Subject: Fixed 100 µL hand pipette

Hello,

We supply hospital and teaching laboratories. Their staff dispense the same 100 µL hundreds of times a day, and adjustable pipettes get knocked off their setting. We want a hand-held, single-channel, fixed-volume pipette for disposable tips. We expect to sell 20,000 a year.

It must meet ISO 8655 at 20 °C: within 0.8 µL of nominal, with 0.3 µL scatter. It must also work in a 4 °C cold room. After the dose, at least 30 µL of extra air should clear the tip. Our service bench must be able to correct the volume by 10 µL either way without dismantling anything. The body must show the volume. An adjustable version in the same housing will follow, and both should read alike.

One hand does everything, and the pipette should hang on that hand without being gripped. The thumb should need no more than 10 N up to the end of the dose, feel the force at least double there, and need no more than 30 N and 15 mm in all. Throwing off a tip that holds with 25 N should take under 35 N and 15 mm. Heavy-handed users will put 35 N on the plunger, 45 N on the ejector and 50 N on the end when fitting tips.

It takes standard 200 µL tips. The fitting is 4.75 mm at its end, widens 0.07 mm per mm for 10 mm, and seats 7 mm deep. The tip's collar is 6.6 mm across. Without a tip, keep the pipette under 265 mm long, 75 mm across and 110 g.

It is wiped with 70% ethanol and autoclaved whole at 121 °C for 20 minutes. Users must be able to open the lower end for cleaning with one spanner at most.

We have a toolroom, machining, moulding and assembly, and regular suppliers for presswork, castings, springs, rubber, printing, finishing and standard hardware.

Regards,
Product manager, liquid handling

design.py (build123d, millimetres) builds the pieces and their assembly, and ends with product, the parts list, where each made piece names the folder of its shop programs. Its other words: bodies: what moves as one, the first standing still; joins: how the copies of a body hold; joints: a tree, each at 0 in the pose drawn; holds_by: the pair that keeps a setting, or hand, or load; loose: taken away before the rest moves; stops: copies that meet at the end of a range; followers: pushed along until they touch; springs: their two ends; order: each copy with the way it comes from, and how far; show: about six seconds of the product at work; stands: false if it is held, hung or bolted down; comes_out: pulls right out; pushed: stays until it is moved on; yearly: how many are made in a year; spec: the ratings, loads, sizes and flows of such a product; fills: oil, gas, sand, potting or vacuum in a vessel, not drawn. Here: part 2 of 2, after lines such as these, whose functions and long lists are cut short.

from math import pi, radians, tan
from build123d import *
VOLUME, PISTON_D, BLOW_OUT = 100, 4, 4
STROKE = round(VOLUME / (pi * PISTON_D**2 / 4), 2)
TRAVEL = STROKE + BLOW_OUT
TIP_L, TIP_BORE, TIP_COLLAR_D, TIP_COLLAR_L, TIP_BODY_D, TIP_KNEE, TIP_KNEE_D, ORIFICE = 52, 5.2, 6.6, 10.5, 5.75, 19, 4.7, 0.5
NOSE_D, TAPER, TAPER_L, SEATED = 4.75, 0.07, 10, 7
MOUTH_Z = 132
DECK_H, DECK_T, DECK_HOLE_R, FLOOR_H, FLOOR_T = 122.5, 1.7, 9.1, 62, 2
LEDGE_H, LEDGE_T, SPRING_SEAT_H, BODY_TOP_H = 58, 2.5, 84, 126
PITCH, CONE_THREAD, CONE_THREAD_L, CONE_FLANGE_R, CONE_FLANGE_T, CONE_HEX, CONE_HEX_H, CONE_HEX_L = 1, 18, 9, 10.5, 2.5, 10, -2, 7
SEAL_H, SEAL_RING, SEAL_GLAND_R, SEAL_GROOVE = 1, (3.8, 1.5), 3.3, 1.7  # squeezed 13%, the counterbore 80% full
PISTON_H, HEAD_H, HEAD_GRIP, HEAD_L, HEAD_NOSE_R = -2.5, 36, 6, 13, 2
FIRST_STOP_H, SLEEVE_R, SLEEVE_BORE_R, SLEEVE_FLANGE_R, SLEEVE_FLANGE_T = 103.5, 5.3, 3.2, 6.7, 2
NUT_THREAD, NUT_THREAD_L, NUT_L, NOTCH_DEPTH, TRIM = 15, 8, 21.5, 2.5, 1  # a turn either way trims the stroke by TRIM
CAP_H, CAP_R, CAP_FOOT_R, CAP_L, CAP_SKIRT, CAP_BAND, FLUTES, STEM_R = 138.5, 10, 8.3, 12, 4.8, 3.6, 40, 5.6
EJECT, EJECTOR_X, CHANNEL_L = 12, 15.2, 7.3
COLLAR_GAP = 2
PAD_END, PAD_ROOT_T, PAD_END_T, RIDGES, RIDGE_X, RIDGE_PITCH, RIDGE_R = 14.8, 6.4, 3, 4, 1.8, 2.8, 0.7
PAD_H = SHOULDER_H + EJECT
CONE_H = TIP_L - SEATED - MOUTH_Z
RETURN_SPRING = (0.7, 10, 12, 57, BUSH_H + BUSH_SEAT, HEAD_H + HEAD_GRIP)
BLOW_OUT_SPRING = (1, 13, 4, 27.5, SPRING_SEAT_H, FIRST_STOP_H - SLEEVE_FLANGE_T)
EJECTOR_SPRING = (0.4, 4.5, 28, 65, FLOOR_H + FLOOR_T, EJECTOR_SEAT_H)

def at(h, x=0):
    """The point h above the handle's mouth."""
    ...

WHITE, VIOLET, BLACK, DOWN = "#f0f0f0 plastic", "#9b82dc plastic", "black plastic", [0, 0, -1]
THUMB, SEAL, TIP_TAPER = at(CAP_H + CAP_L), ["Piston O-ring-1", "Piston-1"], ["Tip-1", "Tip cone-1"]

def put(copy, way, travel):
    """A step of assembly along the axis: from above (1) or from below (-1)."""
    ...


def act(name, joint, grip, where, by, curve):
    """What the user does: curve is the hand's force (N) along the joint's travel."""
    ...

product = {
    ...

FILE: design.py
    "joins": [
        ["Inner body-1", "Handle-1", "snap"],
        ["Hook cover-1", "Handle-1", "snap"],
        ["Ring retainer-1", "Inner body-1", "snap"],
        ["Zero digit-1", "Zero ring-1", "overmould"],
        ["Zero digit-2", "Zero ring-2", "overmould"],
        ["One digit-1", "One ring-1", "overmould"],
        ["Piston-1", "Piston head-1", "press"],
        ["Stop bush-1", "Plunger rod-1", "overmould"],
        ["Button cap-1", "Button stem-1", "snap"],
        ["Ejector rod-1", "Ejector pusher-1", "press"],
        ["Ejector clip-1", "Ejector rod-1", "snap"],
        ["Ejector collar-1", "Ejector rod-1", "snap"],
    ],
    "joints": [
        # Plunger and piston can also spin, to no effect; what holds the plunger up is the return spring, through the piston's head
        {"name": "plunger", "type": "slide", "on": "frame", "moves": "button", "at": at(LEDGE_H), "axis": DOWN, "range": [0, TRAVEL],
         "holds_by": ["Piston head-1", "Stop bush-1"]},
        {"name": "piston", "type": "slide", "on": "frame", "moves": "piston", "at": at(SEAL_H), "axis": DOWN, "range": [0, TRAVEL]},
        # The nut works within a turn either way; the rest of its range takes it off its thread
        {"name": "calibration", "type": "screw", "on": "frame", "moves": "nut", "at": at(FIRST_STOP_H), "axis": DOWN, "pitch": PITCH,
         "range": [-360 * NUT_THREAD_L / PITCH, 360 * TRIM / PITCH], "comes_out": True, "holds_by": ["Friction ring-1", "Inner body-1"]},
        # The sleeve slides in the body and only rests against the nut, which sets its height
        {"name": "blow-out", "type": "slide", "on": "nut", "moves": "sleeve", "at": at(FIRST_STOP_H), "axis": DOWN, "range": [0, BLOW_OUT]},
        {"name": "ejector", "type": "slide", "on": "frame", "moves": "ejector", "at": at(FLOOR_H, EJECTOR_X), "axis": DOWN, "range": [0, EJECT]},
        {"name": "tip", "type": "slide", "on": "frame", "moves": "tip", "at": at(CONE_H), "axis": DOWN, "range": [0, EJECT + 3], "loose": True,
         "holds_by": TIP_TAPER},
    ],
    "stops": [
        {"joint": "plunger", "at": 0, "between": ["Stop bush-1", "Inner body-1"]},
        {"joint": "plunger", "at": TRAVEL, "between": ["Button stem-1", "First-stop sleeve-1"]},  # with the sleeve down on the body
        {"joint": "calibration", "at": 360 * TRIM / PITCH, "between": ["Calibration nut-1", "Inner body-1"]},
        {"joint": "blow-out", "at": 0, "between": ["First-stop sleeve-1", "Calibration nut-1"]},
        {"joint": "blow-out", "at": BLOW_OUT, "between": ["First-stop sleeve-1", "Inner body-1"]},
        {"joint": "ejector", "at": 0, "between": ["Ejector clip-1", "Inner body-1"]},
        {"joint": "ejector", "at": EJECT, "between": ["Ejector pusher-1", "Handle-1"]},
    ],
    "followers": [
        {"joint": "piston", "between": ["Piston head-1", "Stop bush-1"], "toward": -1},
        {"joint": "blow-out", "between": ["First-stop sleeve-1", "Button stem-1"], "toward": -1},
        {"joint": "tip", "between": ["Tip-1", "Ejector collar-1"], "pushed": True},
    ],
    "springs": [
        {"copy": "Return spring-1", "from": ["frame", at(RETURN_SPRING[4])], "to": ["piston", at(RETURN_SPRING[5])]},
        {"copy": "Blow-out spring-1", "from": ["frame", at(BLOW_OUT_SPRING[4])], "to": ["sleeve", at(BLOW_OUT_SPRING[5])]},
        {"copy": "Ejector spring-1", "from": ["frame", at(EJECTOR_SPRING[4], EJECTOR_X)], "to": ["ejector", at(EJECTOR_SPRING[5], EJECTOR_X)]},
    ],
    "order": [
        {"put": ["Inner body-1"]},
        {"group": "zero1", "steps": [{"put": ["Zero ring-1"]}, {"put": ["Zero digit-1"], "from": [0, -1, 0], "travel": 5}]},
        {"group": "zero2", "steps": [{"put": ["Zero ring-2"]}, {"put": ["Zero digit-2"], "from": [0, -1, 0], "travel": 5}]},
        {"group": "one", "steps": [{"put": ["One ring-1"]}, {"put": ["One digit-1"], "from": [0, -1, 0], "travel": 5}]},
        {"group": "display", "steps": [{"put": ["Ring retainer-1"]}, put("@zero1", 1, 4), put("@zero2", 1, 4), put("@one", 1, 4)]}, put("@display", -1, 52),
        {"put": ["Window-1"], "from": [0, -1, 0], "travel": 10},
        put("Handle-1", 1, 130), put("Hook cover-1", 1, 15),
        {"group": "rod", "steps": [{"put": ["Plunger rod-1"]}, put("Stop bush-1", -1, 10)]}, put("@rod", -1, 150),
        put("Blow-out spring-1", 1, 68), put("First-stop sleeve-1", 1, 64),
        {"group": "calibration", "steps": [{"put": ["Calibration nut-1"]}, put("Friction ring-1", 1, 14)]}, put("@calibration", 1, 48),
        put("Stem washer-1", 1, 9), put("Button stem-1", 1, 40), put("Lock washer-1", 1, 8), put("Stem nut-1", 1, 8), put("Button cap-1", 1, 12),
        {"group": "piston", "steps": [{"put": ["Piston-1"]}, put("Piston head-1", 1, 8)]},
        {"group": "cone", "steps": [
            {"put": ["Tip cone-1"]}, put("Piston O-ring-1", 1, 22), put("Seal bush-1", 1, 20), put("Return spring-1", 1, 16), put("@piston", 1, 48)]},
        put("@cone", -1, 52),
        {"group": "ejector", "steps": [{"put": ["Ejector rod-1"]}, {"put": ["Ejector clip-1"], "from": [1, 0, 0], "travel": 5}]}, put("@ejector", -1, 130),
        put("Ejector spring-1", 1, 70), put("Ejector pusher-1", 1, 30), put("Ejector collar-1", -1, 120), put("Tip-1", -1, 10),
    ],
    "show": [
        {"move": {"plunger": STROKE}, "seconds": 0.6}, {"move": {"plunger": 0}, "seconds": 0.9},
        {"move": {"plunger": STROKE}, "seconds": 0.6}, {"move": {"plunger": TRAVEL}, "seconds": 0.5}, {"move": {"plunger": 0}, "seconds": 0.6},
        {"move": {"ejector": EJECT}, "seconds": 2.4, "steady": True}, {"move": {"ejector": 0}, "seconds": 0.6},
    ],
    "fills": [{"in": "Tip cone-1", "of": "silicone grease", "litres": 0.000005}],  # on piston and O-ring; renewed at each cleaning
    "stands": False,
    "spec": {
        "size": [67.6, 27, MOUTH_Z + CAP_H + CAP_L], "grams": 95,
        "mates": [["Tip cone-1", "tip cone 200"], ["Tip-1", "tip 200"]],
        "wetted": ["Tip-1"], "meets": ["water", "ethanol", "autoclave"], "range_c": [4, 121],
        "flows": [{"of": "air", "bar": 0.05, "in": at(PISTON_H - TRAVEL - 1), "out": [0, 0, 1], "bore": 0.5}],
        "work": [
            {"drive": "plunger", "by": "finger", "out": "piston", "travel": TRAVEL},
            {"drive": "ejector", "by": "finger", "out": "tip", "travel": EJECT - COLLAR_GAP, "newtons": 20},
        ],
        "loads": [{"joint": "plunger", "newtons": 35}, {"joint": "ejector", "newtons": 45}, {"on": "Tip cone-1", "newtons": 50, "way": [0, 0, 1], "at": at(CONE_H)}],
        "acts": [
            act("tip on", "tip", "Tip-1", [0, 0, TIP_L - TIP_COLLAR_L / 2], [TIP_TAPER], [[SEATED, 0], [0.6, 0], [0, 20]]),
            act("plunger first stop", "plunger", "Button cap-1", THUMB, ["Return spring-1", SEAL, "grease"], [[0, 6.1], [STROKE, 8]]),
            act("release to draw the dose", "plunger", "Button cap-1", THUMB, ["Return spring-1", SEAL, "grease"], [[STROKE, -5.3], [0, -3.7]]),
            act("plunger blow-out", "plunger", "Button cap-1", THUMB, ["Return spring-1", "Blow-out spring-1", SEAL, "grease"],
                [[STROKE, 8], [STROKE + 0.1, 20.7], [TRAVEL, 26.7]]),
            act("tip eject", "ejector", "Ejector pusher-1", at(PAD_H + PAD_ROOT_T - 1.5, EJECTOR_X + RIDGE_X + RIDGE_PITCH), ["Ejector spring-1", TIP_TAPER],
                [[0, 1.8], [COLLAR_GAP, 2], [COLLAR_GAP + 0.1, 27], [COLLAR_GAP + 0.7, 2.1], [EJECT, 3.2]]),
        ],
    },
}
